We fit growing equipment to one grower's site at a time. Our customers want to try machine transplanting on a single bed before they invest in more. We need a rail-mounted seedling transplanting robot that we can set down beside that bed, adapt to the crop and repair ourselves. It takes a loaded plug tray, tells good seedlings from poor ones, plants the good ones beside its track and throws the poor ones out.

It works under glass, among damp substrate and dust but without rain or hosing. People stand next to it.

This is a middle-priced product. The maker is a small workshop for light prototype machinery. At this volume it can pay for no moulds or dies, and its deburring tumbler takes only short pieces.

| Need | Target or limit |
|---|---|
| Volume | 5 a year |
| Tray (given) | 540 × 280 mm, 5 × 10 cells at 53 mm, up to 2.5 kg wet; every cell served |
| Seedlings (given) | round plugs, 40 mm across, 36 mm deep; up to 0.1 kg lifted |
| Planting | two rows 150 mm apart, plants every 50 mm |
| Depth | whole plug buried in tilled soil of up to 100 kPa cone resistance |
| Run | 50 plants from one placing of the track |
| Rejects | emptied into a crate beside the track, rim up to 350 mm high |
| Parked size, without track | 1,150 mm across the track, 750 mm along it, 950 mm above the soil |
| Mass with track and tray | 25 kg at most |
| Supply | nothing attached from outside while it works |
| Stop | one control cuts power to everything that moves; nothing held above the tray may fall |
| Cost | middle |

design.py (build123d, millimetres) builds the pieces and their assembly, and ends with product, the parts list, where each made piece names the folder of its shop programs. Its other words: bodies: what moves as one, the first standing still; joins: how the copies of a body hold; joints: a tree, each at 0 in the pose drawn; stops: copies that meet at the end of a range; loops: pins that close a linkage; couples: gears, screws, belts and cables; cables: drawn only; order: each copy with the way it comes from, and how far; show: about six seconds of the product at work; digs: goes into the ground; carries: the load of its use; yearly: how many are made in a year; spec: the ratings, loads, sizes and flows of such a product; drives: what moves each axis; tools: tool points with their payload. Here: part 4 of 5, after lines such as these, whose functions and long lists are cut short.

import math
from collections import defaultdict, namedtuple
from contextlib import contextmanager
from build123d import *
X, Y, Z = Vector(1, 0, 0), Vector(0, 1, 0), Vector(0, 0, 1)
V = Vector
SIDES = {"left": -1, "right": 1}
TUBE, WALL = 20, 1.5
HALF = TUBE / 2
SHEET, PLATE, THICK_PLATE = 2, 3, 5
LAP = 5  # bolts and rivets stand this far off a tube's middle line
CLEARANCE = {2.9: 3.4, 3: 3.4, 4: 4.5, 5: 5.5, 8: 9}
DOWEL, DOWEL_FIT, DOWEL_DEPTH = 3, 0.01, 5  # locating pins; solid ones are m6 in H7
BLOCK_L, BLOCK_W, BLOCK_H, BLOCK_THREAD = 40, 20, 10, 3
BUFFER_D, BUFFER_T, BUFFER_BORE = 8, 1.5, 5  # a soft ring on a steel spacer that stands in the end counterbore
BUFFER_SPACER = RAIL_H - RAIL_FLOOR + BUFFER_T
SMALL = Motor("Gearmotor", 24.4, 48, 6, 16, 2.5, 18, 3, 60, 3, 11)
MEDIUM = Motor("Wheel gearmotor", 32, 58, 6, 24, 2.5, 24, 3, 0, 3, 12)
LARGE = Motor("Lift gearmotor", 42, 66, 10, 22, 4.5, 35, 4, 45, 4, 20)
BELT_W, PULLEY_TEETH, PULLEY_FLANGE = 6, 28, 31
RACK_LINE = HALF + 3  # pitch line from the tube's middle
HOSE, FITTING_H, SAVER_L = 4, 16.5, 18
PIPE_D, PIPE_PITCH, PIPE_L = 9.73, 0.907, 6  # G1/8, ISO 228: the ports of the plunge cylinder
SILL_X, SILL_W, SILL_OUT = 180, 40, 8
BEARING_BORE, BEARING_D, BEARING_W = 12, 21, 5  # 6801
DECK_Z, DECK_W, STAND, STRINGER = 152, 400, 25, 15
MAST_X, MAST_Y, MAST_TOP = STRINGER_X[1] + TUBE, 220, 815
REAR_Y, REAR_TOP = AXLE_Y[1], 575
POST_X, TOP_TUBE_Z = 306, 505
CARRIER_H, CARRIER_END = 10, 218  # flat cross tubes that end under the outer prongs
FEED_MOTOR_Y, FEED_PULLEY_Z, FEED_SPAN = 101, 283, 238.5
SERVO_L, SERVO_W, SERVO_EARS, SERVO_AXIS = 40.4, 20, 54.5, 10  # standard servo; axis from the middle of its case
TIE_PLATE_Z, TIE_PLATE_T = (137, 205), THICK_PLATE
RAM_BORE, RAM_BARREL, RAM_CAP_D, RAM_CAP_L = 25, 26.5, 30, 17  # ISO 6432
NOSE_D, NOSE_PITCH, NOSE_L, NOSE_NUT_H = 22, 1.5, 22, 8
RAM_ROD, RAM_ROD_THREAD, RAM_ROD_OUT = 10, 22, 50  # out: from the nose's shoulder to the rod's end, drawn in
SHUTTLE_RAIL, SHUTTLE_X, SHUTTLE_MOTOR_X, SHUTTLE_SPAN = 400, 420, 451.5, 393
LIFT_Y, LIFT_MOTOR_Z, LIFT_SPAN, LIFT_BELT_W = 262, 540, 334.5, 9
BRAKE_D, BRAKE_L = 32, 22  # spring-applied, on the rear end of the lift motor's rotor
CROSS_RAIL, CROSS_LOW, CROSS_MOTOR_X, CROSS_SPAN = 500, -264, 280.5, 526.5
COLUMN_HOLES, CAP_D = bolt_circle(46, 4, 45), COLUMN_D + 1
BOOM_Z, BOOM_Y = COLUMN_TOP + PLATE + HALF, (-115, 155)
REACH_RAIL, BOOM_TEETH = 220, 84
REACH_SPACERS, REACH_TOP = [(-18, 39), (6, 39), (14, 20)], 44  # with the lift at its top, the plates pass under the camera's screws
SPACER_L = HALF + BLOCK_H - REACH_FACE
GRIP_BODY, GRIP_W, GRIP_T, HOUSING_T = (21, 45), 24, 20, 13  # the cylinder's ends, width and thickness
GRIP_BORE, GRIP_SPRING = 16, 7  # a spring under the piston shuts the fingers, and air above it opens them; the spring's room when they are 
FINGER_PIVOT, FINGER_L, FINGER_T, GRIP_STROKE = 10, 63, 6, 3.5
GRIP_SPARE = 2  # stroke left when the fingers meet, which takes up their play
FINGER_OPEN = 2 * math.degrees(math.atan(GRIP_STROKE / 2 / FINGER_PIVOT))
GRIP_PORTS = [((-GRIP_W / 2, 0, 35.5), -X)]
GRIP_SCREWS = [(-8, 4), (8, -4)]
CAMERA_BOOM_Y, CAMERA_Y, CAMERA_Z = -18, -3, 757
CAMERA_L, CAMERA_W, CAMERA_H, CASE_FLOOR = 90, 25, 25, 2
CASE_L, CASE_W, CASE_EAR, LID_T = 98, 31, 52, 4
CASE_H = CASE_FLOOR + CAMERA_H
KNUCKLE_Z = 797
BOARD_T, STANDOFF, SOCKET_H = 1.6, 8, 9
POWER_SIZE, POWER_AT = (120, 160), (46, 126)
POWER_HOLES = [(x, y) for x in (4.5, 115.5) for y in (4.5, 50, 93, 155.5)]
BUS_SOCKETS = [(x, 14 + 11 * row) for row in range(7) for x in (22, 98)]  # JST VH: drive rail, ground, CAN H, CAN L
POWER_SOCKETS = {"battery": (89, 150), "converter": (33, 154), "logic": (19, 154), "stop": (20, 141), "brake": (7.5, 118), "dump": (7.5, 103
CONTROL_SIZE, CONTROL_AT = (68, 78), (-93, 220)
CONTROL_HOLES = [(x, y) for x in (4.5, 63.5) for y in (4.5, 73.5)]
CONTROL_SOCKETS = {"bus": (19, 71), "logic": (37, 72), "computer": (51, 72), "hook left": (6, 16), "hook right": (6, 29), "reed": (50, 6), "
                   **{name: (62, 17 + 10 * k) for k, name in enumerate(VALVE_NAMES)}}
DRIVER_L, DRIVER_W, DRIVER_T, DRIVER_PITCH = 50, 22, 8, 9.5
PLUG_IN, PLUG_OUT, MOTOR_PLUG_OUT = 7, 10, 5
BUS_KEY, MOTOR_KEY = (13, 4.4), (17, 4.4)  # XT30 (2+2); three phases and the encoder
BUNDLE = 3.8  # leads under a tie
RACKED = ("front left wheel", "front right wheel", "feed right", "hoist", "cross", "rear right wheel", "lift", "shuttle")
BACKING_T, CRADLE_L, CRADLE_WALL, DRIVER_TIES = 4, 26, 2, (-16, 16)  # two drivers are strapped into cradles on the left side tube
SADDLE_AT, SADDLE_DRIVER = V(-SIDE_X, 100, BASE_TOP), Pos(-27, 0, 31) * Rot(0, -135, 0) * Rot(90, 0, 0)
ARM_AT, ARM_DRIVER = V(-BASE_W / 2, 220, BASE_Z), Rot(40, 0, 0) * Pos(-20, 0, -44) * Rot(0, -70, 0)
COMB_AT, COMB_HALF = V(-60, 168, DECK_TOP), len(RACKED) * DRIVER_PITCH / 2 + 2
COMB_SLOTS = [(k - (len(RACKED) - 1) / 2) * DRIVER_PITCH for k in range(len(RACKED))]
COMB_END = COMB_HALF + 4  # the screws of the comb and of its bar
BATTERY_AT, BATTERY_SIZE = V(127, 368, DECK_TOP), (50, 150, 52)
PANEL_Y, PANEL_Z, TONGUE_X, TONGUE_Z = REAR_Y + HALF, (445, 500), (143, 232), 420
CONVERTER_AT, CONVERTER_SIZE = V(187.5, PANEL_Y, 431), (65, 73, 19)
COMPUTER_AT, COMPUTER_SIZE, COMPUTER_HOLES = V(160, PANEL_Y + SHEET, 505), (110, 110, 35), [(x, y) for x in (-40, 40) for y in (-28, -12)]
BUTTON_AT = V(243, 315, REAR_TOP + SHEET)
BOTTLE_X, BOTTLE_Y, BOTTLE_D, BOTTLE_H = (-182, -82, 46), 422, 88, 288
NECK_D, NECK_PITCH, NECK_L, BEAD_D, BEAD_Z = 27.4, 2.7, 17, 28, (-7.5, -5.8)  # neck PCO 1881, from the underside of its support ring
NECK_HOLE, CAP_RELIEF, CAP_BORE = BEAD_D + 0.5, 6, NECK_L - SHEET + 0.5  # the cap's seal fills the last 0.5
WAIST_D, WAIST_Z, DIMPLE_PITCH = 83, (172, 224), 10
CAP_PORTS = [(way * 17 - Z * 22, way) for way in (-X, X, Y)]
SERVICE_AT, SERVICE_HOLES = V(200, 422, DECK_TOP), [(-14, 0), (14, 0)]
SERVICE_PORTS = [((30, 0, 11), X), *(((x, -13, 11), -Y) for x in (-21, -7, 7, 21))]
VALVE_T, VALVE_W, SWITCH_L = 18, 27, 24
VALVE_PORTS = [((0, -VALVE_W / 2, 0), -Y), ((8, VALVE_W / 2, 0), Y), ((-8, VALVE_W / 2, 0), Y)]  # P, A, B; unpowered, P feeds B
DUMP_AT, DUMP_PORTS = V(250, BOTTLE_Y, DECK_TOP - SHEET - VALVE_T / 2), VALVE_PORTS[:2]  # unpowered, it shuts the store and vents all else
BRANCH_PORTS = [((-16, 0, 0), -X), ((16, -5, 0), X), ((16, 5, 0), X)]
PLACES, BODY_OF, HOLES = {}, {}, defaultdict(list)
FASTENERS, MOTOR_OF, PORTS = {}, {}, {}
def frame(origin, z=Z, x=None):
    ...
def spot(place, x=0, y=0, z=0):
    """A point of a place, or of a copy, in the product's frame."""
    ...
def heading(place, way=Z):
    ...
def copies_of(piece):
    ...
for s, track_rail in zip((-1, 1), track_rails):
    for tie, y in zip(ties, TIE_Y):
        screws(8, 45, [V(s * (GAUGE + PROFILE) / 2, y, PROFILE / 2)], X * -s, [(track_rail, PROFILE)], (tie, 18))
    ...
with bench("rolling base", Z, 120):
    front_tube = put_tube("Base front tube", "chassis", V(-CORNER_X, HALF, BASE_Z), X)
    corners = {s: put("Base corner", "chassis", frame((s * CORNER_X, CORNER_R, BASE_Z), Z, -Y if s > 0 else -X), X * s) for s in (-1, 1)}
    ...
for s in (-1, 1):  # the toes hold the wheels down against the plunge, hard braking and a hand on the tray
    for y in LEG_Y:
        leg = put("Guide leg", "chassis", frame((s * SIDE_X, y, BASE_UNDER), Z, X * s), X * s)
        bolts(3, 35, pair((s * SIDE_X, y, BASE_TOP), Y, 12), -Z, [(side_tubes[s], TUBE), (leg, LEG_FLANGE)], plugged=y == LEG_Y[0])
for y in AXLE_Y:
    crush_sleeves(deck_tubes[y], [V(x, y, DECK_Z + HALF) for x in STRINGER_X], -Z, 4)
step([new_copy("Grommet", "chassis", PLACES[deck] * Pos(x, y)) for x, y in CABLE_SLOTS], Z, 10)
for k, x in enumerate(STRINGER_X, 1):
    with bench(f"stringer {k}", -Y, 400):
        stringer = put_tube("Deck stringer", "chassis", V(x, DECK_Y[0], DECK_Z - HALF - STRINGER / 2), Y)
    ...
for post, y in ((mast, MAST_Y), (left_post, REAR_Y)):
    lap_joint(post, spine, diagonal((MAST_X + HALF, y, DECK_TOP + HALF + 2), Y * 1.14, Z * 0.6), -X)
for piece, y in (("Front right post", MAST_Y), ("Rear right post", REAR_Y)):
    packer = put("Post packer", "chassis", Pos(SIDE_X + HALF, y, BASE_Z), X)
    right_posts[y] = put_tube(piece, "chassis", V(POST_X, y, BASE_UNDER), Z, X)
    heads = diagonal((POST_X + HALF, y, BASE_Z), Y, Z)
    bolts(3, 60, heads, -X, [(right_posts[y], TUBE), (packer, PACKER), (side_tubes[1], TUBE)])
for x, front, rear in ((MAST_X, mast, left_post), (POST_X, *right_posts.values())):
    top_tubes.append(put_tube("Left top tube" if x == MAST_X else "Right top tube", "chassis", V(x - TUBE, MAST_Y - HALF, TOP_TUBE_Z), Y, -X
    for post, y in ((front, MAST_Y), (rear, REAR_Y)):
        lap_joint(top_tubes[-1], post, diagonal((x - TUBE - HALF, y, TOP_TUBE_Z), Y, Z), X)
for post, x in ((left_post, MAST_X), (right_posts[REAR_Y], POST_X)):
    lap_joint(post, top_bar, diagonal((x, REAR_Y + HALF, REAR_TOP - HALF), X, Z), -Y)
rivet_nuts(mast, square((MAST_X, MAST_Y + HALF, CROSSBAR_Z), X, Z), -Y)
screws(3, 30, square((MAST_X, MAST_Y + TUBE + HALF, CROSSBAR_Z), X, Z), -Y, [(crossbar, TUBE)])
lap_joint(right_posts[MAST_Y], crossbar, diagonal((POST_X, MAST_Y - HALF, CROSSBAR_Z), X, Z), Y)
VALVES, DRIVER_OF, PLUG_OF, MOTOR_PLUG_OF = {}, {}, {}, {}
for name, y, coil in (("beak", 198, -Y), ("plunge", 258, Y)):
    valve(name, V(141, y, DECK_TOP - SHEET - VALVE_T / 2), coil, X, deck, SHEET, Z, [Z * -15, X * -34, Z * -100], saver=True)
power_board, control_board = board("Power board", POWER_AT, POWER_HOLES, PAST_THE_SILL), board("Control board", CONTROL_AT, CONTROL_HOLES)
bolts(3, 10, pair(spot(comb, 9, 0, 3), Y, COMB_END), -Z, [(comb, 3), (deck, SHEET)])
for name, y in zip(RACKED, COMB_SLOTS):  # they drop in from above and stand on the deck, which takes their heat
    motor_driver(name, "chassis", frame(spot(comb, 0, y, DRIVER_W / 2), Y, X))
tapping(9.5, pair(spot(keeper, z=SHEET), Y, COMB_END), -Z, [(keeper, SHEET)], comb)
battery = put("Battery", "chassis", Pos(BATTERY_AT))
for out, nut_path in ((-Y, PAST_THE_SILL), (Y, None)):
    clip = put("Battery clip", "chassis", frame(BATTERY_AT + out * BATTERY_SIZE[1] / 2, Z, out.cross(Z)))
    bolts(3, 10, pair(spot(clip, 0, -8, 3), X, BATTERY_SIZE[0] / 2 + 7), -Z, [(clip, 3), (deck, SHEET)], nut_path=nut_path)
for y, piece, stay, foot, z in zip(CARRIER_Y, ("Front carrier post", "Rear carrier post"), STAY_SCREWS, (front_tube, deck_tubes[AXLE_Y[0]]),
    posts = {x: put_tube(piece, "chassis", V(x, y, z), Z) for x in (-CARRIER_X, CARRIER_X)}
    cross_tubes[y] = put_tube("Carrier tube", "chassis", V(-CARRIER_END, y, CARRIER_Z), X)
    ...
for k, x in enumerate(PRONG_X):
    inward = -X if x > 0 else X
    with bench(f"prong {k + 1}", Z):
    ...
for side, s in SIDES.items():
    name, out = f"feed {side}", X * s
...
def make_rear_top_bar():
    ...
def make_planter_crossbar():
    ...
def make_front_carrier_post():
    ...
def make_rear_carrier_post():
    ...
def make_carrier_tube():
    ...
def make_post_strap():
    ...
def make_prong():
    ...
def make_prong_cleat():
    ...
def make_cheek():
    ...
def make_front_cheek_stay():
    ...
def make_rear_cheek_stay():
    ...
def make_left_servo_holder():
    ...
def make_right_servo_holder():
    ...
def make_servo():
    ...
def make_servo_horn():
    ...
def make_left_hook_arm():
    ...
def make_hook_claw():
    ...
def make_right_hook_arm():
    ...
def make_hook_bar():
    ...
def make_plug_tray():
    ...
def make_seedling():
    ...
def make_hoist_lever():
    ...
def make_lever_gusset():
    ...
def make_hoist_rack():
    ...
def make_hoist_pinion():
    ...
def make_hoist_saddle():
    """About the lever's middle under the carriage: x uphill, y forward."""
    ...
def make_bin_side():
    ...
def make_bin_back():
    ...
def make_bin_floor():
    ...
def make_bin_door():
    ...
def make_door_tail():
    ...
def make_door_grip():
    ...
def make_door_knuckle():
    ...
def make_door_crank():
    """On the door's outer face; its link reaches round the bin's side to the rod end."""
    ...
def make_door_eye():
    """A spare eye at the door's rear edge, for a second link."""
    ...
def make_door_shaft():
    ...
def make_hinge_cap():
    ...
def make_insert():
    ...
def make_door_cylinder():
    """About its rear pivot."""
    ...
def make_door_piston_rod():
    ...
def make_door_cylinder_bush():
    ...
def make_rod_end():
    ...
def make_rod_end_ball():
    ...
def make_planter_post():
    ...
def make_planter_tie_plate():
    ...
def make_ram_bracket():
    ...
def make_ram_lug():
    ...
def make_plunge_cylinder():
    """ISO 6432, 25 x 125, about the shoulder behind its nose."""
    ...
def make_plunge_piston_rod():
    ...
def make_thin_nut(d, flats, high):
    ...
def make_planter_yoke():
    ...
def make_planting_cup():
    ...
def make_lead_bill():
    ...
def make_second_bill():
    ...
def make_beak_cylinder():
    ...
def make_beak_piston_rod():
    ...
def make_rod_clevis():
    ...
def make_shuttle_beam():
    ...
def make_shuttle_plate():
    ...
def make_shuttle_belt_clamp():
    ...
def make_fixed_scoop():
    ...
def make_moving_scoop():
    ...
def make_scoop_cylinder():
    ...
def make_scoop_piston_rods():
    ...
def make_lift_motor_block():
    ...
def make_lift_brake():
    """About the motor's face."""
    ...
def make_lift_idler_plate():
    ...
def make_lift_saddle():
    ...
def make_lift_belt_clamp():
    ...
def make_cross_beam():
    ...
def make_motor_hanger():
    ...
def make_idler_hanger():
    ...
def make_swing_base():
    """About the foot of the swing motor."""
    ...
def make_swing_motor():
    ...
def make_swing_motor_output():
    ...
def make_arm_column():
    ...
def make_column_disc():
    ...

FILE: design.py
def make_column_cap():
    with BuildPart() as cap:
        peg(CAP_D, (0, 0, 0), Z, PLATE)
        drilled("Column cap")
    return cap.part


def make_arm_boom():
    return box_tube("Arm boom", BOOM_Y[1] - BOOM_Y[0])


def make_boom_rack():
    with BuildPart() as rack:
        add(rack_plate("Boom rack", BOOM_TEETH))
        for x in (37, 57, 77, 117, 137, 157):  # spare holes
            peg(3, (x, -RACK_LINE, 0), Z, PLATE, CUT)
    return rack.part


def make_reach_plate():
    return flat_plate("Reach plate", [(-24, -34), (12, -34), (20, -12), (20, 28), (11, REACH_TOP), (-24, REACH_TOP)], PLATE, 4)


def make_reach_motor_plate():
    return flat_plate("Reach motor plate", [(-24, 11.5), (20, 11.5), (20, 28), (11, REACH_TOP), (-24, REACH_TOP)], PLATE, 4)


def make_gripper_bracket():
    with BuildPart() as bracket:
        slab((-16, HALF + BLOCK_H), (-10, 34), (0, 8), r=2)
        slab((8, HALF + BLOCK_H), (3, 32), (0, 15))
        slab((6, 7.5), (15.5, 20.5), (0, 8), CUT)  # for the driver's tie
        for x, y in GRIP_SCREWS:
            peg(6.2, (x, y, 5.5), Z, 2.5, CUT)
        drilled("Gripper bracket")
    return bracket.part


def make_grip_cylinder():
    with BuildPart() as cylinder:
        slab((-GRIP_W / 2, GRIP_W / 2), (-GRIP_T / 2, GRIP_T / 2), GRIP_BODY, r=1)
        peg(4.1, (0, 0, GRIP_BODY[0]), Z, 2, CUT)
        peg(GRIP_BORE, (0, 0, GRIP_BODY[0] + 1.4), Z, GRIP_SPRING + 3.2 + GRIP_STROKE + GRIP_SPARE, CUT)
        air_ports(GRIP_PORTS)
        for x, y in GRIP_SCREWS:
            peg(3, (x, y, GRIP_BODY[1]), -Z, 6, CUT)
    return cylinder.part


def make_grip_piston():
    foot, r = GRIP_BODY[0] + 1.5 + GRIP_SPRING, GRIP_BORE / 2 - 0.05
    with BuildPart() as piston:
        turned([(0, 5), (2, 5), (2, foot), (r, foot), (r, foot + 3), (0, foot + 3)])
        slab((-2.4, 2.4), (-1.3, 1.3), (-GRIP_STROKE / 2 - 2.5, 5.5))
        peg(2, (0, -FINGER_T / 2, -GRIP_STROKE / 2), Y, FINGER_T)  # cross pin
    return piston.part


def make_finger_housing():
    with BuildPart() as housing:
        with BuildSketch(Plane.XZ.offset(-HOUSING_T / 2)) as face:
            Polygon((-15.5, -12), (15.5, -12), (GRIP_W / 2 - 0.5, GRIP_BODY[0]), (0.5 - GRIP_W / 2, GRIP_BODY[0]), align=None)
            fillet(face.vertices().group_by(Axis.Y)[0], 10)
        extrude(amount=HOUSING_T)
        slab((-16, 16), (-FINGER_T / 2 - 0.1, FINGER_T / 2 + 0.1), (-12, 10), CUT)
        peg(6.2, (0, 0, 10), Z, GRIP_BODY[0], CUT)
        for s in (-1, 1):
            peg(DOWEL, (s * FINGER_PIVOT, -HOUSING_T / 2, 0), Y, HOUSING_T, CUT)
    return housing.part


def make_finger():
    """About its pivot, shut, with the serrated face toward +x."""
    face, half = FINGER_PIVOT - 0.1, FINGER_T / 2
    serration = [(face - 0.6 * (k % 2), -FINGER_L + 0.8 * k) for k in range(67)]
    with BuildPart() as finger:
        across_y([(-4.4, -0.6), (3.5, -FINGER_L), *serration, (4.3, -6), (4.3, 0)], (-half, half))
        peg(9, (0, -half, 0), Y, FINGER_T)
        fork = Plane(Rot(0, -FINGER_OPEN / 2, 0) * Location(Plane.XZ.offset(1.6)))
        prism(fork, [(0, -3), (12.5, -3), (12.5, -1.05), (8.3, -1.05), (8.3, 1.05), (12.5, 1.05), (12.5, 3), (0, 3)], half - 1.6)
        peg(DOWEL + 0.1, (0, -half, 0), Y, FINGER_T, CUT)
        with Locations(*[frame((x, s * half, z), Y * s) for x, z in ((4.5, -20), (6, 6 - FINGER_L)) for s in (-1, 1)]):  # holes for soft pads
            CounterSinkHole(1.2, 2.1, half, 90)
    return finger.part


def make_camera_boom():
    return box_tube("Camera boom", MAST_Y + HALF - CAMERA_BOOM_Y)


def make_mast_gusset():
    return flat_plate("Mast gusset", [(-16, 0), (-11, -13), (11, -13), (11, TUBE), (-16, TUBE)], SHEET)


def make_camera_mount():
    drop = KNUCKLE_Z - MAST_TOP
    with BuildPart() as mount:
        slab((-24, 24), (-15, 15), (-9, 0), r=3)
        slab((-HALF - 3, HALF + 3), (-15, 15), (0, TUBE))
        slab((-HALF - 0.2, HALF + 0.2), (-15, 15), (0, TUBE), CUT)
        for xs in ((-15, -12), (-3, 3), (12, 15)):  # the bolt springs the thin outer leaves onto the lid's
            across_x([(-7, -9), (-7, drop - 3), (-4, drop - 6), (4, drop - 6), (7, drop - 3), (7, -9)], xs)
        drilled("Camera mount")
    return mount.part


def case_outline(height):
    slab((-CASE_L / 2, CASE_L / 2), (-CASE_W / 2, CASE_W / 2), (0, height), r=11)
    slab((-CASE_EAR - 4, CASE_EAR + 4), (-4.5, 4.5), (0, height), r=4)


def make_camera_case():
    with BuildPart() as case:
        case_outline(CASE_H)
        slab((-CAMERA_L / 2 - 0.2, CAMERA_L / 2 + 0.2), (-CAMERA_W / 2 - 0.2, CAMERA_W / 2 + 0.2), (CASE_FLOOR, CASE_H), CUT, 10)
        slab((-41, 41), (-9.5, 9.5), (0, CASE_FLOOR), CUT, 7)  # window for the lenses
        slab((-30, 30), (-CASE_W, CASE_W), (CASE_H - 7, CASE_H), CUT)  # vents in front, the USB plug behind
        drilled("Camera case")
    return case.part


def make_camera_lid():
    rise = KNUCKLE_Z - CAMERA_Z - CASE_H
    with BuildPart() as lid:
        case_outline(LID_T)
        for s in (-1, 1):
            across_x([(-7, LID_T), (7, LID_T), (7, rise + 3), (4, rise + 6), (-4, rise + 6), (-7, rise + 3)], (s * 3.3, s * 11.8))
        drilled("Camera lid")
    return lid.part


def make_depth_camera():
    with BuildPart() as camera:
        slab((-CAMERA_L / 2, CAMERA_L / 2), (-CAMERA_W / 2, CAMERA_W / 2), (0, CAMERA_H), r=10)
        for x, d in ((-32, 9), (-17, 9), (4, 12), (33, 9)):
            peg(d, (x, 0, 0), Z, 0.8, CUT)
        with Locations((0, -CAMERA_W / 2, CAMERA_H - 6)):
            with GridLocations(3.5, 1, 16, 1):
                Box(1.6, 3, 4, mode=CUT)
        peg(6.4, (0, -CAMERA_W / 2, CAMERA_H - 7), Y, 5, CUT)  # tripod socket, unused
    return camera.part


def make_dowel(d, length):
    with BuildPart() as dowel:
        peg(d, (0, 0, 0), Z, length)
        chamfer(dowel.edges().filter_by(GeomType.CIRCLE), d / 10)
    return dowel.part


# ---------------------------------------------------------------- air and electrics


def make_solenoid_valve(ports):
    half = VALVE_T / 2
    with BuildPart() as body:
        for xs in ((-27, 27), (27, 42)):  # spool housing, pilot
            slab(xs, (-VALVE_W / 2, VALVE_W / 2), (-half, half), r=1)
        slab((42, 70), (-11, 11), (-8.5, 8.5), r=2)  # coil
        peg(8, (70, 0, 0), X, 2)  # its nut
        for x in (15, -15)[:len(ports) - 1]:
            peg(7, (x, -VALVE_W / 2, 0), -Y, 5)  # exhausts
        for s in (-1, 1):
            peg(CLEARANCE[3], (s * LAP, s * LAP, -half), Z, VALVE_T, CUT)
        air_ports(ports)
    return body.part


def port_stud(flats):
    peg(5, (0, 0, 0), -Z, 4)
    hexagon(flats, 0, 4)


def make_air_saver():
    with BuildPart() as saver:
        port_stud(10)
        peg(9.8, (0, 0, 0), Z, SAVER_L)
        peg(2.5, (0, 0, -4), Z, SAVER_L + 4, CUT)
        air_ports([((0, 0, SAVER_L), Z)])
    return saver.part


def make_relief_valve():
    with BuildPart() as relief:
        port_stud(10)
        peg(9, (0, 0, 0), Z, 22)
        peg(3, (-5, 0, 9), X, 10, CUT)  # outlets
    return relief.part


def make_store_gauge():
    with BuildPart() as gauge:
        port_stud(10)
        turned([(0, 4), (11.5, 4), (11.5, 17), (10.5, 17), (10.5, 16), (0, 16)])
    return gauge.part


def make_pressure_switch():
    with BuildPart() as switch:
        port_stud(14)
        peg(13, (0, 0, 0), Z, SWITCH_L)
    return switch.part


def make_y_fitting():
    with BuildPart() as fitting:
        slab((-3, 3), (-8, 8), (-4, 4), r=2)
        for at, way in BRANCH_PORTS:
            peg(9, V(at) - way * 3.5, -way, 12)
            peg(6.4, at, -way, 4)
            peg(9.6, at, -way, 1.5)
            peg(HOSE + 0.2, at, -way, 10, CUT)
    return fitting.part


def make_air_bottle():
    """Neck down, about the underside of its support ring."""
    r, neck, waist, (low, high) = BOTTLE_D / 2, NECK_D / 2, WAIST_D / 2, WAIST_Z
    with BuildPart() as bottle:
        with BuildSketch(Plane.XZ):
            with BuildLine():
                Polyline((neck, 8), (neck, 2), (16.5, 2), (16.5, 0), (neck, 0), (neck, BEAD_Z[1]), (BEAD_D / 2, BEAD_Z[1]), (neck, BEAD_Z[0]), (neck, -NECK_L), (0, -NECK_L), (0, BOTTLE_H - 6), (22, BOTTLE_H), (26, BOTTLE_H))
                Spline((neck, 8), (33, 40), (r, 90), (waist, low), tangents=((1, 1.2), (0, 1)))
                Line((waist, low), (waist, high))
                Spline((waist, high), (r - 1, 245), (36, 274), (26, BOTTLE_H), tangents=((0, 1), (-1, 1)))
            make_face()
        revolve(axis=Axis.Z)
        for k in range(5):  # valleys between the five feet
            with Locations(Rot(0, 0, 72 * k + 20) * Pos(31, 0, BOTTLE_H - 8) * Rot(0, -50, 0)):
                Cylinder(7, 70, mode=CUT)
        with Locations(*[Rot(0, 0, turn) * Pos(waist - 1, 0, z) * Rot(0, 90, 0) for turn in range(15, 360, 30) for z in range(low + 6, high, DIMPLE_PITCH)]):  # grip dimples round the waist
            Cone(1, 3.4, 2, align=UP, mode=CUT)
    return bottle.part


def make_bottle_cap():
    with BuildPart() as cap:
        slab((-17, 17), (-17, 17), (-28, 0), r=12)
        peg(NECK_D, (0, 0, 0), -Z, CAP_BORE, CUT)
        peg(NECK_HOLE, (0, 0, 0), -Z, CAP_RELIEF, CUT)
        air_ports(CAP_PORTS)
    return cap.part


def make_service_unit():
    with BuildPart() as unit:
        slab((-30, 30), (-13, 13), (0, 24), r=2)
        for d, x, high in ((22, -16, 22), (18, -16, 40), (10, 5, 18), (12, 21, 12)):  # regulator, relief valve, shut-off
            peg(d, (x, 0, 24), Z, high)
        peg(23, (-14, 13, 12.5), Y, 12)  # gauge
        air_ports(SERVICE_PORTS)
        for x, y in SERVICE_HOLES:
            peg(4, (x, y, 0), Z, 8, CUT)
    return unit.part


def make_rear_panel():
    left, right, (low, top) = MAST_X - HALF, POST_X + HALF, PANEL_Z
    return flat_plate("Rear panel", [(left, low), (TONGUE_X[0], low), (TONGUE_X[0], TONGUE_Z), (TONGUE_X[1], TONGUE_Z), (TONGUE_X[1], low), (right, low), (right, top), (left, top)], SHEET, 3)


def make_converter():
    w, h, t = CONVERTER_SIZE
    with BuildPart() as case:
        slab((-w / 2, w / 2), (-h / 2, h / 2), (0, t), r=2)
        slab((-43, 43), (-7, 7), (0, 2), r=3)
        with Locations((0, 0, t)):
            with GridLocations(6, 1, 10, 1):
                Box(3.5, h, 8, mode=CUT)
        drilled("Converter")
    return case.part


def make_computer():
    w, h, t = COMPUTER_SIZE
    with BuildPart() as case:
        slab((-w / 2, w / 2), (-h / 2, h / 2), (0, t), r=8)
        with Locations((0, 0, t)):
            with GridLocations(7, 1, 13, 1):
                Box(4, h - 16, 10, mode=CUT)
        for x, y in COMPUTER_HOLES:
            peg(3, (x, y, 0), Z, 6, CUT)
    return case.part


def make_button_plate():
    back = REAR_Y - HALF - BUTTON_AT.Y
    return flat_plate("Button plate", [(-14, -14), (14, -14), (14, back), (-14, back)], SHEET, 3)


def make_stop_button():
    with BuildPart() as button:
        turned([(0, -34), (7.2, -34), (7.2, -14), (8, -14), (8, 0), (11, 0), (11, 8), (9, 8), (9, 12), (11.5, 12), (11.5, 20), (15, 21), (15, 25), (11, 27), (0, 27.5)])
    return button.part


def bare_board(size, holes):
    with BuildPart() as laminate:
        slab((0, size[0]), (0, size[1]), (0, BOARD_T))
        with Locations(*holes):
            Hole(1.6)
    return laminate.part


def make_power_board():
    return bare_board(POWER_SIZE, POWER_HOLES)


def make_control_board():
    return bare_board(CONTROL_SIZE, CONTROL_HOLES)


def make_tilt_sensor():
    with BuildPart() as sensor:
        slab((-6, 6), (-6, 6), (0, 3))
    return sensor.part


def keyed(w, t):
    """The section of a keyed plug, in y and z."""
    return [(-w / 2, -t / 2), (w / 2 - 1.5, -t / 2), (w / 2, 1.5 - t / 2), (w / 2, t / 2 - 1.5), (w / 2 - 1.5, t / 2), (-w / 2, t / 2)]


def make_motor_driver():
    with BuildPart() as case:
        slab((-DRIVER_L / 2, DRIVER_L / 2), (-DRIVER_W / 2, DRIVER_W / 2), (-DRIVER_T / 2, DRIVER_T / 2), r=3)
        across_x(keyed(*BUS_KEY), (DRIVER_L / 2 - PLUG_IN, DRIVER_L / 2), CUT)
        across_x([(-y, z) for y, z in keyed(*MOTOR_KEY)], (-DRIVER_L / 2, PLUG_IN - DRIVER_L / 2), CUT)
    return case.part


def make_plug(key, grip):
    w, t = key
    with BuildPart() as plug:
        across_x(keyed(w + 0.04, t + 0.04), (0.5 - PLUG_IN, 0))
        across_x(keyed(w + 1, t + 1.2), (0, grip))
    return plug.part


def make_driver_comb():
    with BuildPart() as comb:
        slab((-DRIVER_L / 2 - 2, DRIVER_L / 2 + 2), (-COMB_HALF, COMB_HALF), (0, 1.8), r=2)
        slab((-4, 4), (-COMB_END - 4, COMB_END + 4), (0, DRIVER_W), r=2)
        slab((-6, 14), (-COMB_END - 4.5, COMB_END + 4.5), (0, 3), r=3)
        for y in COMB_SLOTS:
            slab((-DRIVER_L / 2 - 0.15, DRIVER_L / 2 + 0.15), (y - DRIVER_T / 2 - 0.15, y + DRIVER_T / 2 + 0.15), (0, DRIVER_W), CUT)
        drilled("Driver comb")
    return comb.part


def make_driver_bar():
    half = COMB_END + 4.5
    return flat_plate("Driver bar", [(-5, -half), (5, -half), (5, half), (-5, half)], SHEET)


def make_cable_tie():
    w, h = DRIVER_W / 2, DRIVER_T
    with BuildPart() as tie:
        slab((-w - 1, w + 1), (-h - 1, h + 1), (-1.8, 1.8), r=1)
        slab((-w - 5, -w), (-2.5, 2.5), (-2.8, 2.8))
        slab((-w, w), (-h, h), (-3, 3), CUT)
    return tie.part


def lead_tie(inside, width):
    """A strap round an outline, about the lead that it holds."""
    with BuildPart() as tie:
        with BuildSketch():
            Polygon(*inside, align=None)
            offset(amount=1)
            with Locations((BUNDLE / 2 + 2, 0)):
                Rectangle(3, 4)
            Polygon(*inside, align=None, mode=CUT)
        extrude(amount=width / 2, both=True)
    return tie.part


def make_tube_tie(deep, high):
    r, h = BUNDLE / 2, high / 2
    return lead_tie([(r, -4), (r, 4), (-r, h), (-r - deep, h), (-r - deep, -h), (-r, -h)], 3.6)


def make_valve_tie():
    side = [(VALVE_W / 2, VALVE_T / 2), (VALVE_W / 2, -VALVE_T / 2), (HALF, -VALVE_T / 2 - TUBE)]
    return lead_tie([(s * x + (BUNDLE - VALVE_W) / 2, y) for s in (1, -1) for x, y in side[::-s]], 2.5)


def make_small_tie():
    r = BUNDLE / 2
    return lead_tie([(r, -r), (r, r), (-r - 3.45, PLATE / 2), (-r - 3.45, -PLATE / 2)], 2.5)


def make_driver_tie():
    r, w, deep = BUNDLE / 2, DRIVER_W / 2, DRIVER_T + BACKING_T
    return lead_tie([(r, -r), (r, r), (-r, w), (-r - deep, w), (-r - deep, -w), (-r, -w)], 2.5)


def driver_backing(seat, neck):
    """The cradle of a driver, with side walls between the straps and a ledge under its lower end, and a narrower neck that runs on to that x."""
    s, half_l, half_w, back = math.copysign(1, neck), DRIVER_L / 2 + CRADLE_WALL, DRIVER_W / 2, Plane(seat).offset(-DRIVER_T / 2 - BACKING_T)
    side = [(-s * half_l, half_w), (s * (half_l - 5), half_w), (s * (half_l + 1), 6), (neck, 6)]
    prism(back, side + [(x, -y) for x, y in reversed(side)], BACKING_T, r=2)
    with BuildSketch(back) as walls:
        Rectangle(CRADLE_L, DRIVER_W + 2 * CRADLE_WALL)
    extrude(walls.sketch, amount=BACKING_T + DRIVER_T / 2)
    with BuildSketch(back) as ledge:
        with Locations((-DRIVER_L / 2, 0)):
            Rectangle(2 * CRADLE_WALL, half_w)
    extrude(ledge.sketch, amount=BACKING_T + 1)
    with BuildSketch(back.offset(BACKING_T)) as bed:
        Rectangle(DRIVER_L, DRIVER_W + 0.2)
    extrude(bed.sketch, amount=DRIVER_T, mode=CUT)


def make_driver_saddle():
    """About the top of the side tube."""
    with BuildPart() as saddle:
        driver_backing(SADDLE_DRIVER, -46)
        slab((-TUBE, TUBE), (0, TUBE), (-TUBE, 0), CUT)
        slab((-HALF, HALF), (DRIVER_T / 2 - 2, 40), (0, PLATE), r=2)
        drilled("Driver saddle")
    return saddle.part


def make_driver_arm():
    """About the outer face of the side tube."""
    with BuildPart() as arm:
        driver_backing(ARM_DRIVER, 46)
        slab((0, TUBE), (-TUBE, TUBE), (-TUBE, TUBE), CUT)
        across_x([(-30, -7), (-2, -7), (8, -18), (20, -18), (20, 8), (-30, 8)], (-PLATE, 0), r=2)
        drilled("Driver arm")
    return arm.part


def make_battery():
    w, l, h = BATTERY_SIZE
    with BuildPart() as pack:
        Box(w, l, h, align=UP)
        fillet(pack.edges(), 3)
    return pack.part


def make_battery_clip():
    half, h = BATTERY_SIZE[0] / 2, BATTERY_SIZE[2]
    with BuildPart() as clip:
        slab((-half - 2.7, half + 2.7), (-16, 2.7), (0, h + 2.5), r=2)
        slab((-half - 11, half + 11), (-14, -2), (0, 3), r=3)
        slab((-half - 0.2, half + 0.2), (-16, 0.2), (0, h), CUT)
        slab((8 - half, half - 8), (0, 3), (0, h - 10), CUT)
        drilled("Battery clip")
    return clip.part


def placed(piece, shape):
    return [PLACES[copy] * shape for copy in copies_of(piece)]


if __name__ == "__main__":
    assembly = Compound(children=[
        *placed("Track rail", make_track_rail()),  # Track rail
        *placed("Track tie", make_track_tie()),  # Track tie
        *placed("Slot nut", make_slot_nut()),  # Slot nut
        *placed("Track stop", make_track_stop()),  # Track stop
        *placed("Ground anchor", make_ground_anchor()),  # Ground anchor

        *placed("Anchor nut", make_anchor_nut()),  # Anchor nut
        *placed("Base front tube", make_base_front_tube()),  # Base front tube
        *placed("Base corner", make_base_corner()),  # Base corner
        *placed("Base side tube", make_base_side_tube()),  # Base side tube
        *placed("Base rear tube", make_base_rear_tube()),  # Base rear tube
        *placed("Base gusset", make_base_gusset()),  # Base gusset
        *placed("Blind rivet 3.5", make_blind_rivet(SHEET + WALL)),  # Blind rivet 3.5
        *placed("Sill", make_sill()),  # Sill
        *placed("Lock nut M3", make_lock_nut(3)),  # Lock nut M3
        *placed("Crush sleeve M3", make_crush_sleeve(3, TUBE - WALL)),  # Crush sleeve M3
        *placed("Guide leg", make_guide_leg()),  # Guide leg
        *placed("Deck stand", make_deck_stand()),  # Deck stand
        *placed("Crush sleeve M4", make_crush_sleeve(4, TUBE - WALL)),  # Crush sleeve M4
        *placed("Stand sleeve", make_stand_sleeve()),  # Stand sleeve
        *placed("Front deck tube", make_front_deck_tube()),  # Front deck tube
        *placed("Rear deck tube", make_rear_deck_tube()),  # Rear deck tube
        *placed("Wheel block", make_wheel_block()),  # Wheel block
        *placed("Dowel 3x8", make_dowel(DOWEL + DOWEL_FIT, 8)),  # Dowel 3x8
        *placed("Motor collar", make_motor_collar()),  # Motor collar
        *placed("Wheel gearmotor", make_gearmotor(MEDIUM)),  # Wheel gearmotor
        *placed("Wheel gearmotor shaft", make_gearmotor_shaft(MEDIUM)),  # Wheel gearmotor shaft
        *placed("Gearmotor", make_gearmotor(SMALL)),  # Gearmotor
        *placed("Gearmotor shaft", make_gearmotor_shaft(SMALL)),  # Gearmotor shaft
        *placed("Bearing housing", make_bearing_housing()),  # Bearing housing
        *placed("Bearing outer ring", make_sleeve(BEARING_D, 15.5, BEARING_W)),  # Bearing outer ring
        *placed("Bearing inner ring", make_sleeve(14.9, BEARING_BORE, BEARING_W)),  # Bearing inner ring
        *placed("Wheel axle", make_wheel_axle()),  # Wheel axle
        *placed("Wheel hub", make_wheel_hub()),  # Wheel hub
        *placed("Tyre", make_tyre()),  # Tyre
        *placed("Deck plate", make_deck_plate()),  # Deck plate
        *placed("Grommet", make_grommet()),  # Grommet
        *placed("Spine", make_spine()),  # Spine
        *placed("Deck stringer", make_deck_stringer()),  # Deck stringer
        *placed("Stringer sleeve", make_crush_sleeve(4, STRINGER - WALL)),  # Stringer sleeve
        *placed("Lock nut M4", make_lock_nut(4)),  # Lock nut M4
        *placed("Mast", make_mast()),  # Mast
        *placed("Rear left post", make_rear_left_post()),  # Rear left post
        *placed("Post packer", make_post_packer()),  # Post packer
        *placed("Front right post", make_front_right_post()),  # Front right post
        *placed("Rear right post", make_rear_right_post()),  # Rear right post
        *placed("Left top tube", make_left_top_tube()),  # Left top tube
        *placed("Right top tube", make_right_top_tube()),  # Right top tube
        *placed("Rear top bar", make_rear_top_bar()),  # Rear top bar
        *placed("Rivet nut", make_rivet_nut()),  # Rivet nut
        *placed("Planter crossbar", make_planter_crossbar()),  # Planter crossbar
        *placed("Board spacer", make_sleeve(7, 3.2, STANDOFF)),  # Board spacer
        *placed("Power board", make_power_board()),  # Power board
        *placed("Control board", make_control_board()),  # Control board
        *placed("Tilt sensor", make_tilt_sensor()),  # Tilt sensor
        *placed("Driver comb", make_driver_comb()),  # Driver comb
        *placed("Motor driver", make_motor_driver()),  # Motor driver
        *placed("Bus plug", make_plug(BUS_KEY, PLUG_OUT)),  # Bus plug
        *placed("Motor plug", make_plug(MOTOR_KEY, MOTOR_PLUG_OUT)),  # Motor plug
        *placed("Driver bar", make_driver_bar()),  # Driver bar
        *placed("Battery", make_battery()),  # Battery
        *placed("Battery clip", make_battery_clip()),  # Battery clip
        *placed("Solenoid valve", make_solenoid_valve(VALVE_PORTS)),  # Solenoid valve
        *placed("Air saver", make_air_saver()),  # Air saver
        *placed("Push-in fitting", make_push_in_fitting()),  # Push-in fitting
        *placed("Dump valve", make_solenoid_valve(DUMP_PORTS)),  # Dump valve
        *placed("Front carrier post", make_front_carrier_post()),  # Front carrier post
        *placed("Carrier tube", make_carrier_tube()),  # Carrier tube
        *placed("Post strap", make_post_strap()),  # Post strap
        *placed("Rear carrier post", make_rear_carrier_post()),  # Rear carrier post
        *placed("Prong", make_prong()),  # Prong
        *placed("Prong cleat", make_prong_cleat()),  # Prong cleat
        *placed("Blind rivet 5", make_blind_rivet(SHEET + PLATE)),  # Blind rivet 5
        *placed("Cheek", make_cheek()),  # Cheek
        *placed("Ball rail 240", make_ball_rail(240)),  # Ball rail 240
        *placed("Rail carriage", make_rail_carriage()),  # Rail carriage
        *placed("Buffer spacer", make_sleeve(BUFFER_BORE, 3.2, BUFFER_SPACER)),  # Buffer spacer
        *placed("Rail buffer", make_sleeve(BUFFER_D, BUFFER_BORE, BUFFER_T)),  # Rail buffer
        *placed("Left servo holder", make_left_servo_holder()),  # Left servo holder
        *placed("Right servo holder", make_right_servo_holder()),  # Right servo holder
        *placed("Drive pulley", make_drive_pulley(BELT_W, SMALL)),  # Drive pulley
        *placed("Idler pulley", make_idler_pulley(BELT_W)),  # Idler pulley
        *placed("Idler sleeve", make_idler_sleeve(BELT_W)),  # Idler sleeve
        *placed("Feed belt", make_belt(FEED_SPAN, BELT_W)),  # Feed belt
        *placed("Servo", make_servo()),  # Servo
        *placed("Servo horn", make_servo_horn()),  # Servo horn
        *placed("Front cheek stay", make_front_cheek_stay()),  # Front cheek stay
        *placed("Rear cheek stay", make_rear_cheek_stay()),  # Rear cheek stay
        *placed("Hoist lever", make_hoist_lever()),  # Hoist lever
        *placed("Blind rivet 1.5", make_blind_rivet(WALL)),  # Blind rivet 1.5
        *placed("Lever gusset", make_lever_gusset()),  # Lever gusset
        *placed("Blind rivet 4.5", make_blind_rivet(PLATE + WALL)),  # Blind rivet 4.5
        *placed("Hoist rack", make_hoist_rack()),  # Hoist rack
        *placed("Ball rail 400", make_ball_rail(400)),  # Ball rail 400
        *placed("Hoist saddle", make_hoist_saddle()),  # Hoist saddle
        *placed("Pinion", make_pinion()),  # Pinion
        *placed("Hoist pinion", make_hoist_pinion()),  # Hoist pinion
        *placed("Bin side", make_bin_side()),  # Bin side
        *placed("Bin back", make_bin_back()),  # Bin back
        *placed("Bin floor", make_bin_floor()),  # Bin floor
        *placed("Bin door", make_bin_door()),  # Bin door
        *placed("Door tail", make_door_tail()),  # Door tail
        *placed("Door knuckle", make_door_knuckle()),  # Door knuckle
        *placed("Door grip", make_door_grip()),  # Door grip
        *placed("Door crank", make_door_crank()),  # Door crank
        *placed("Door eye", make_door_eye()),  # Door eye
        *placed("Insert M4", make_insert()),  # Insert M4
        *placed("Door shaft", make_door_shaft()),  # Door shaft
        *placed("Hinge cap", make_hinge_cap()),  # Hinge cap
        *placed("Door cylinder", make_door_cylinder()),  # Door cylinder
        *placed("Door piston rod", make_door_piston_rod()),  # Door piston rod
        *placed("Door cylinder bush", make_door_cylinder_bush()),  # Door cylinder bush
        *placed("Rod end", make_rod_end()),  # Rod end
        *placed("Rod end ball", make_rod_end_ball()),  # Rod end ball
        *placed("Planter post", make_planter_post()),  # Planter post
        *placed("Planter tie plate", make_planter_tie_plate()),  # Planter tie plate
        *placed("Blind rivet 6.5", make_blind_rivet(TIE_PLATE_T + WALL)),  # Blind rivet 6.5
        *placed("Ram bracket", make_ram_bracket()),  # Ram bracket
        *placed("Plunge cylinder", make_plunge_cylinder()),  # Plunge cylinder
        *placed("Plunge piston rod", make_plunge_piston_rod()),  # Plunge piston rod
        *placed("Ram fitting", make_push_in_fitting(PIPE_D, PIPE_L, 13)),  # Ram fitting
        *placed("Nose nut", make_thin_nut(NOSE_D, 27, NOSE_NUT_H)),  # Nose nut
        *placed("Rod nut", make_thin_nut(RAM_ROD, 16, 5)),  # Rod nut
        *placed("Ram lug", make_ram_lug()),  # Ram lug
        *placed("Planter yoke", make_planter_yoke()),  # Planter yoke
        *placed("Planting cup", make_planting_cup()),  # Planting cup
        *placed("Beak cylinder", make_beak_cylinder()),  # Beak cylinder
        *placed("Beak piston rod", make_beak_piston_rod()),  # Beak piston rod
        *placed("Rod clevis", make_rod_clevis()),  # Rod clevis
        *placed("Lead bill", make_lead_bill()),  # Lead bill
        *placed("Spring pin 3x18", make_spring_pin(18)),  # Spring pin 3x18
        *placed("Second bill", make_second_bill()),  # Second bill
        *placed("Dowel 3x14", make_dowel(3, 14)),  # Dowel 3x14
        *placed("Shuttle beam", make_shuttle_beam()),  # Shuttle beam
        *placed("Shuttle plate", make_shuttle_plate()),  # Shuttle plate
        *placed("Fixed scoop", make_fixed_scoop()),  # Fixed scoop
        *placed("Scoop cylinder", make_scoop_cylinder()),  # Scoop cylinder
        *placed("Scoop piston rods", make_scoop_piston_rods()),  # Scoop piston rods
        *placed("Moving scoop", make_moving_scoop()),  # Moving scoop
        *placed("Shuttle belt clamp", make_shuttle_belt_clamp()),  # Shuttle belt clamp
        *placed("Motor hanger", make_motor_hanger()),  # Motor hanger
        *placed("Idler hanger", make_idler_hanger()),  # Idler hanger
        *placed("Shuttle belt", make_belt(SHUTTLE_SPAN, BELT_W)),  # Shuttle belt
        *placed("Lift motor block", make_lift_motor_block()),  # Lift motor block
        *placed("Ball rail 320", make_ball_rail(320)),  # Ball rail 320
        *placed("Lift gearmotor", make_gearmotor(LARGE)),  # Lift gearmotor
        *placed("Lift gearmotor shaft", make_gearmotor_shaft(LARGE)),  # Lift gearmotor shaft
        *placed("Lift brake", make_lift_brake()),  # Lift brake
        *placed("Lift idler plate", make_lift_idler_plate()),  # Lift idler plate
        *placed("Lift saddle", make_lift_saddle()),  # Lift saddle
        *placed("Lift belt clamp", make_lift_belt_clamp()),  # Lift belt clamp
        *placed("Wide drive pulley", make_drive_pulley(LIFT_BELT_W, LARGE)),  # Wide drive pulley
        *placed("Wide idler pulley", make_idler_pulley(LIFT_BELT_W)),  # Wide idler pulley
        *placed("Wide idler sleeve", make_idler_sleeve(LIFT_BELT_W)),  # Wide idler sleeve
        *placed("Lift belt", make_belt(LIFT_SPAN, LIFT_BELT_W)),  # Lift belt
        *placed("Cross beam", make_cross_beam()),  # Cross beam
        *placed("Ball rail 500", make_ball_rail(500)),  # Ball rail 500
        *placed("Swing base", make_swing_base()),  # Swing base
        *placed("Spring pin 3x10", make_spring_pin(2 * DOWEL_DEPTH)),  # Spring pin 3x10
        *placed("Swing motor", make_swing_motor()),  # Swing motor
        *placed("Swing motor output", make_swing_motor_output()),  # Swing motor output
        *placed("Cross belt", make_belt(CROSS_SPAN, BELT_W)),  # Cross belt
        *placed("Arm column", make_arm_column()),  # Arm column
        *placed("Column disc", make_column_disc()),  # Column disc
        *placed("Arm boom", make_arm_boom()),  # Arm boom
        *placed("Column cap", make_column_cap()),  # Column cap
        *placed("Boom rack", make_boom_rack()),  # Boom rack
        *placed("Ball rail 220", make_ball_rail(220)),  # Ball rail 220
        *placed("Reach motor plate", make_reach_motor_plate()),  # Reach motor plate
        *placed("Spacer", make_sleeve(7, 3.2, SPACER_L)),  # Spacer
        *placed("Reach plate", make_reach_plate()),  # Reach plate
        *placed("Grip cylinder", make_grip_cylinder()),  # Grip cylinder
        *placed("Grip piston", make_grip_piston()),  # Grip piston
        *placed("Finger housing", make_finger_housing()),  # Finger housing
        *placed("Gripper bracket", make_gripper_bracket()),  # Gripper bracket
        *placed("Finger", make_finger()),  # Finger
        *placed("Finger pin", make_dowel(DOWEL, HOUSING_T + 2)),  # Finger pin
        *placed("Camera boom", make_camera_boom()),  # Camera boom
        *placed("Mast gusset", make_mast_gusset()),  # Mast gusset
        *placed("Camera mount", make_camera_mount()),  # Camera mount
        *placed("Camera lid", make_camera_lid()),  # Camera lid
        *placed("Camera case", make_camera_case()),  # Camera case
        *placed("Depth camera", make_depth_camera()),  # Depth camera
        *placed("Rear panel", make_rear_panel()),  # Rear panel
        *placed("Converter", make_converter()),  # Converter
        *placed("Computer", make_computer()),  # Computer
        *placed("Button plate", make_button_plate()),  # Button plate
        *placed("Stop button", make_stop_button()),  # Stop button
        *placed("Button nut", make_thin_nut(16, 24, 8)),  # Button nut
        *placed("Bottle cap", make_bottle_cap()),  # Bottle cap
        *placed("Relief valve", make_relief_valve()),  # Relief valve
        *placed("Store gauge", make_store_gauge()),  # Store gauge
        *placed("Pressure switch", make_pressure_switch()),  # Pressure switch
        *placed("Fill valve", make_push_in_fitting()),  # Fill valve
        *placed("Air bottle", make_air_bottle()),  # Air bottle
        *placed("Service unit", make_service_unit()),  # Service unit
        *placed("Y fitting", make_y_fitting()),  # Y fitting
        *placed("Cable tie", make_cable_tie()),  # Cable tie
        *placed("Tube tie", make_tube_tie(TUBE, TUBE)),  # Tube tie
        *placed("Sill tie", make_tube_tie(SILL_W, TUBE)),  # Sill tie
        *placed("Carrier tie", make_tube_tie(TUBE, CARRIER_H)),  # Carrier tie
        *placed("Valve tie", make_valve_tie()),  # Valve tie
        *placed("Small tie", make_small_tie()),  # Small tie
        *placed("Driver saddle", make_driver_saddle()),  # Driver saddle
        *placed("Driver arm", make_driver_arm()),  # Driver arm
        *placed("Driver tie", make_driver_tie()),  # Driver tie
        *placed("Plug tray", make_plug_tray()),  # Plug tray
        *placed("Yellow seedling", make_seedling()),  # Yellow seedling
        *placed("Green seedling", make_seedling()),  # Green seedling
        *placed("Left hook arm", make_left_hook_arm()),  # Left hook arm
        *placed("Hook claw", make_hook_claw()),  # Hook claw
        *placed("Hook bar", make_hook_bar()),  # Hook bar
        *placed("Right hook arm", make_right_hook_arm()),  # Right hook arm
        *placed("Button screw M3x6", make_button_screw(3, 6)),  # Button screw M3x6
        *placed("Button screw M3x8", make_button_screw(3, 8)),  # Button screw M3x8
        *placed("Button screw M3x10", make_button_screw(3, 10)),  # Button screw M3x10
        *placed("Button screw M3x12", make_button_screw(3, 12)),  # Button screw M3x12
        *placed("Button screw M3x16", make_button_screw(3, 16)),  # Button screw M3x16
        *placed("Button screw M3x25", make_button_screw(3, 25)),  # Button screw M3x25
        *placed("Button screw M4x8", make_button_screw(4, 8)),  # Button screw M4x8
        *placed("Button screw M4x25", make_button_screw(4, 25)),  # Button screw M4x25
        *placed("Screw M3x6", make_screw(3, 6)),  # Screw M3x6
        *placed("Screw M3x8", make_screw(3, 8)),  # Screw M3x8
        *placed("Screw M3x10", make_screw(3, 10)),  # Screw M3x10
        *placed("Screw M3x12", make_screw(3, 12)),  # Screw M3x12
        *placed("Screw M3x14", make_screw(3, 14)),  # Screw M3x14
        *placed("Screw M3x16", make_screw(3, 16)),  # Screw M3x16
        *placed("Screw M3x25", make_screw(3, 25)),  # Screw M3x25
        *placed("Screw M3x30", make_screw(3, 30)),  # Screw M3x30
        *placed("Screw M3x35", make_screw(3, 35)),  # Screw M3x35
        *placed("Screw M3x45", make_screw(3, 45)),  # Screw M3x45
        *placed("Screw M3x60", make_screw(3, 60)),  # Screw M3x60
        *placed("Screw M4x12", make_screw(4, 12)),  # Screw M4x12
        *placed("Screw M4x25", make_screw(4, 25)),  # Screw M4x25
        *placed("Screw M4x30", make_screw(4, 30)),  # Screw M4x30
        *placed("Screw M4x45", make_screw(4, 45)),  # Screw M4x45
        *placed("Screw M4x65", make_screw(4, 65)),  # Screw M4x65
        *placed("Screw M4x85", make_screw(4, 85)),  # Screw M4x85
        *placed("Screw M5x25", make_screw(5, 25)),  # Screw M5x25
        *placed("Screw M8x45", make_screw(8, 45)),  # Screw M8x45
        *placed("Set screw M3x4", make_set_screw(3, 4)),  # Set screw M3x4
        *placed("Set screw M3x8", make_set_screw(3, 8)),  # Set screw M3x8
        *placed("Set screw M4x10", make_set_screw(4, 10)),  # Set screw M4x10
        *placed("Sunk screw M3x8", make_sunk_screw(3, 8)),  # Sunk screw M3x8
        *placed("Sunk screw M3x10", make_sunk_screw(3, 10)),  # Sunk screw M3x10
        *placed("Sunk screw M3x12", make_sunk_screw(3, 12)),  # Sunk screw M3x12
        *placed("Tapping screw 2.9x9.5", make_tapping_screw(2.9, 9.5)),  # Tapping screw 2.9x9.5
        *placed("Tapping screw 2.9x13", make_tapping_screw(2.9, 13)),  # Tapping screw 2.9x13
    ])


# ---------------------------------------------------------------- cables and hoses

CABLES = []
SLEEVE, RED, BLUE, ORANGE, CLEAR = "black rubber", "#d3202c plastic", "#2a62c4 plastic", "#e0601c plastic", "#e9eef0 plastic"
TWIN, SERVO_LEAD = (RED, SLEEVE), ("#5a2c18 plastic", RED, ORANGE)
BATTERY_LEAD_D, BUS_D, LEAD_D, WIRE_D = 4.5, 3.5, 2.8, 1.3
End = namedtuple("End", "body at out")


def end(copy, at, out):
    return End(BODY_OF[copy], spot(copy, *at), heading(copy, out))

def course(first, way, last):
    """way: the points between the two ends; a name among them is the body that carries those after it."""
    through, body = [[first.body, first.at, first.out]], first.body
    for point in way:
        if isinstance(point, str):
            body = point
        elif isinstance(point, End):
            through.append(list(point))
        else:
            through.append([body, V(point)])
    through.append([last.body, last.at, -last.out])
    for before, point, after in zip(through, through[1:-1], through[2:]):
        if len(point) == 2:
            point.append(((point[1] - before[1]).normalized() + (after[1] - point[1]).normalized()).normalized())
    return through


def cable(d, finish, first, way, last):
    CABLES.append({"d": d, "finish": finish, "through": course(first, way, last)})


def wires(colours, first, way, last):
    """Thin cores side by side."""
    for k, colour in enumerate(colours):
        off = (k - (len(colours) - 1) / 2) * WIRE_D
        CABLES.append({"d": WIRE_D, "finish": colour, "through": [[body, at + run.cross(V(2, 3, -1)).normalized() * off, run] for body, at, run in course(first, way, last)]})


def under_tie(name, aside=0):
    return end(LEAD_TIES[name], (0, aside, 0), Z)


def motor_end(name, side, inset):
    size = LARGE if name == "lift" else MEDIUM if "wheel" in name else SMALL
    return End(BODY_OF[MOTOR_OF[name]], spot(MOTOR_OF[name], z=inset - size.length) + side * size.d / 2, side)


def on_power(name, x=0):
    u, v = POWER_SOCKETS[name] if name in POWER_SOCKETS else BUS_SOCKETS[BUS_USERS.index(name)]
    return end(power_board, (u + x, v, BOARD_T + SOCKET_H), Z)


def on_control(name):
    return end(control_board, (*CONTROL_SOCKETS[name], BOARD_T + SOCKET_H), Z)


def bus_lead(name, finish, way):
    cable(BUS_D, finish, on_power(name), way, end(PLUG_OF[name], (PLUG_OUT, 0, 0), X))


def motor_lead(name, way, side, inset=10):
    cable(BUS_D, SLEEVE, end(MOTOR_PLUG_OF[name], (MOTOR_PLUG_OUT, 0, 0), X), way, motor_end(name, side, inset))


def under_deck(name):
    """From a driver in the comb round the deck's edge."""
    y = spot(DRIVER_OF[name]).Y
    return [(-100, y, 171), (-104, y - 1, 162), (-100, y - 2, 153), (-88, y - 2, 149), (-60, y, DECK_Z - 2)]


def down_the_slot(name, y):
    x, row = BUS_SOCKETS[BUS_USERS.index(name)]
    return [(POWER_AT[0] + x - 14, (POWER_AT[1] + row + y) / 2, 200), (36, y, 170), (12, y, DECK_Z - 1), (-40, y - 6, DECK_Z), (-90, y - 15, DECK_Z - 2)]


def port(name, k):
    return end(BRANCHES[name], *BRANCH_PORTS[k]) if name in BRANCHES else end(PORTS[name][k], (0, 0, FITTING_H), Z)


def hose(first, way, last):
    cable(HOSE, CLEAR, port(*first), way, port(*last))


BUS_USERS = ("front left wheel", "front right wheel", "feed right", "rear left wheel", "cross", "rear right wheel", "lift", "shuttle", "spare", "swing", "feed left", "reach", "hoist", "control")
BRANCH_AMPS = {**{name: 3 if "wheel" in name else 1.6 for name in BUS_USERS}, "lift": 3.6, "swing": 2.5, "control": 1.6, "spare": 0}  # at each drive's rated force
BRANCH_FUSES = {**dict.fromkeys(BUS_USERS, 5), "lift": 7.5, "swing": 7.5, "control": 3}
for s, finish in ((-1, RED), (1, SLEEVE)):
    cable(BATTERY_LEAD_D, finish, end(battery, (s * 4, -45, BATTERY_SIZE[2]), Z), [(131 + s * 4, 300, 238), (135 + s * 4, 277, 212)], on_power("battery", s * 3.6))
POWER_MIDDLE, LEAD_Z = POWER_AT[0] + POWER_SIZE[0] / 2, 201  # the leads lie flat over the power board, under the cross belt at the lift's lowest
for k, name in enumerate(RACKED):
    socket, y = on_power(name).at, spot(DRIVER_OF[name]).Y
    across = [(POWER_MIDDLE, (socket.Y + y) / 2, LEAD_Z)] if socket.X > POWER_MIDDLE else []
    bus_lead(name, (RED, SLEEVE)[k % 2], [(socket.X - 16, socket.Y, (198, LEAD_Z)[k % 2]), *across, (8, y, 191)])
bus_lead("spare", RED, down_the_slot("spare", 165) + [(-170, 140, 136), (-201, 128, 126), (-204, 100, 102), under_tie("spare"), (-204, 54, 76)])
bus_lead("feed left", BLUE, down_the_slot("feed left", 178) + [(-130, 140, 170), (-185, 128, 172), (-228, 135, 158), (-262, 140, 140), (-300, 128, 158), (-326, 129, 183), (-332, 111, 189)])
bus_lead("rear left wheel", BLUE, [(128, 157, LEAD_Z), (96, 172, LEAD_Z), (58, 189, 203)] + down_the_slot("rear left wheel", 191)[1:] + [(-160, 170, 130), (-235, 180, 128), (-268, 186, 130), (-287, 198, 128), (-289, 213, 120)])
bus_lead("swing", SLEEVE, [(130, 170, LEAD_Z), (108, 150, LEAD_Z), (35, 126, 230), under_tie("arm", 1.8), (-66, 133, 250), (-55, 146, 300), (56, 122, 345), (43, 115, 409), "cross", (9, 115, 452), (-8, 110, 487), (8, 100, 512)])
bus_lead("reach", SLEEVE, [(130, 181, LEAD_Z), (100, 151, LEAD_Z), (35, 126, 235), under_tie("arm", -1.8), (-56, 136, 254), (-45, 152, 295), (80, 135, 345), (70, 140, 420), "cross", (38, 150, 470), (34, 164, 520), "swing", (44, 168, 580), (45, 161, 645), (66, 170, 672), under_tie("column"), (88, 65, 640), "reach", (58, -25, 652)])
cable(BUS_D, SLEEVE, on_power("control"), [(122, 232, 210), (20, 300, 204), (-55, 300, 202)], on_control("bus"))
wires(TWIN, on_power("logic"), [(50, 286, 196), (0, 294, 194), (-44, 292, 194)], on_control("logic"))
motor_lead("front left wheel", [(-116, 135, 160), (-112, 146, 90)], Y)
motor_lead("rear left wheel", [(-318, 286, 49), (-307, 297, 49), (-294, 292, 54), under_tie(("rear left wheel", 0)), under_tie(("rear left wheel", 1)), (-261, 230, 94), (-205, 262, 74), (-150, 295, 72), (-112, 320, 66)], -Y)
motor_lead("front right wheel", under_deck("front right wheel") + [(80, 138, DECK_Z - 3), (108, 142, 122), (110, 146, 85)], Y)
motor_lead("rear right wheel", under_deck("rear right wheel") + [(72, 185, DECK_Z - 3), (100, 215, 120), (110, 306, 72)], -Y)
motor_lead("feed right", under_deck("feed right") + [(75, 156, DECK_Z - 3), (130, 158, 135), (215, 160, 116), (262, 158, 90), (332, 110, 77), (397, 100, 68), (442, 100, 97), (463, 100, 142), (421, 100, 186), (360, 100, 230)], -Z)
motor_lead("feed left", [(-252, 99, 126), (-241, 115, 124), (-251, 128, 127), (-273, 119, 132), under_tie(("feed left", 0)), under_tie(("feed left", 1)), (-320, 110, 195), (-332, 103, 240)], -Z, 30)
motor_lead("cross", under_deck("cross") + [(75, 170, DECK_Z - 3), (130, 166, 134), (195, 160, 140), (262, 155, 172), (250, 208, 198), (235, 218, 290), (231, 215, 376), "lift", (241, 220, 428)], -X)
motor_lead("lift", under_deck("lift") + [(-10, 250, DECK_Z - 3), (21, 262, DECK_Z), (34, 262, 172), (35, 260, 400), (58, 262, 485)], -Z)
motor_lead("shuttle", under_deck("shuttle") + [(-10, 215, DECK_Z - 3), (70, 320, DECK_Z - 3), (110, 350, 130), (150, 385, 130), (235, 391, 133), (282, 391, 141), (335, 391, 200), (440, 391, 285)], -Z)
motor_lead("hoist", [(-104, 168, 184), (-98, 190, 218), (-88, 235, 245), (-80, 285, 275), (-74, 305, 385), (-105, 308, 425), (-140, 302, 385), "hoist", (-162, 301, 290)], Z, 6)
motor_lead("reach", [(64, -131, 653), (80, -130, 656), (93, -100, 668)], -Z)
wires(2 * TWIN, end(button, (0, 0, -34), -Z), [(240, 330, 505), (238, 360, 420), (225, 360, 290), (95, 330, 240), (68, 273, 208)], on_power("stop"))
cable(LEAD_D, SLEEVE, on_power("interlock"), [(62, 232, 204), (20, 238, 206), (-55, 228, 206)], on_control("interlock"))
wires(TWIN, End("chassis", spot(MOTOR_OF["lift"], z=-LARGE.length - BRAKE_L / 2) - Z * BRAKE_D / 2, -Z), [(72, 266, 485), (45, 264, 400), (48, 256, 230)], on_power("brake"))
wires(TWIN, end(VALVES["dump"], (62, -11, 0), -Y), [(222, 352, 158), (190, 310, 185), (150, 255, 205), (72, 236, 208)], on_power("dump"))
wires(TWIN, end(copies_of("Pressure switch")[0], (0, 0, SWITCH_L), Z), [(30, 474, 146), (-8, 456, 172), (-18, 380, 180), (-58, 300, 212), (-64, 240, 210)], on_control("pressure"))
cable(BUS_D, RED, on_power("converter"), [(84, 292, 225), (150, 358, 290)], end(converter, (-18, -CONVERTER_SIZE[1] / 2, 8), -Y))
cable(BUS_D, SLEEVE, end(converter, (18, -CONVERTER_SIZE[1] / 2, 8), -Y), [(204, 366, 382), (203, 376, 377), (202, 386, 382), (200, 390, 398)], end(computer, (-40, -COMPUTER_SIZE[1] / 2, 18), -Y))
cable(LEAD_D, SLEEVE, end(computer, (35, -COMPUTER_SIZE[1] / 2, 18), -Y), [(112, 365, 310), (60, 325, 222), (-25, 306, 204)], on_control("computer"))
cable(BUS_D, SLEEVE, end(camera, (20, CAMERA_W / 2, CAMERA_H - 3.5), Y), [(50, 45, 788), under_tie("boom"), (50, 180, 829), (54, 226, 826), (44, 240, 795), under_tie("mast"), (60, 290, 628), (120, 378, 602)], end(computer, (35, COMPUTER_SIZE[1] / 2, 18), Y))
for servo, (side, s) in zip(copies_of("Servo"), SIDES.items()):
    drop = [(-259, 42, 316), (-274, 54, 313), (-285, 57, 295), "chassis", (-283, 55, 235), (-262, 50, 216), (-215, 60, 222)] if s < 0 else [(338, 45, 308), (336, 52, 280), "chassis", (330, 52, 225), (305, 48, 160), (220, 50, 172), (198, 80, 205)]
    loop = drop + [(s * 180, 118, 222), (s * 152, 124, 228), under_tie(side)]
    home = [(-102, 145, 215), (-100, 205, 205), (-90, 226, 198)] if s < 0 else [(80, 126, 216), (0, 128, 206), (-70, 205, 205), (-84, 238, 198)]
    wires(SERVO_LEAD, end(servo, (SERVO_AXIS + SERVO_L / 2, 0, -23), X), loop + home, on_control(f"hook {side}"))
cable(LEAD_D, SLEEVE, end(ram[0], (0, RAM_BARREL / 2, -50), Y), [(478, 195, 242), (400, 192, 215), (280, 180, 190), (150, 200, 212), (50, 240, 214), (-28, 232, 200)], on_control("reed"))
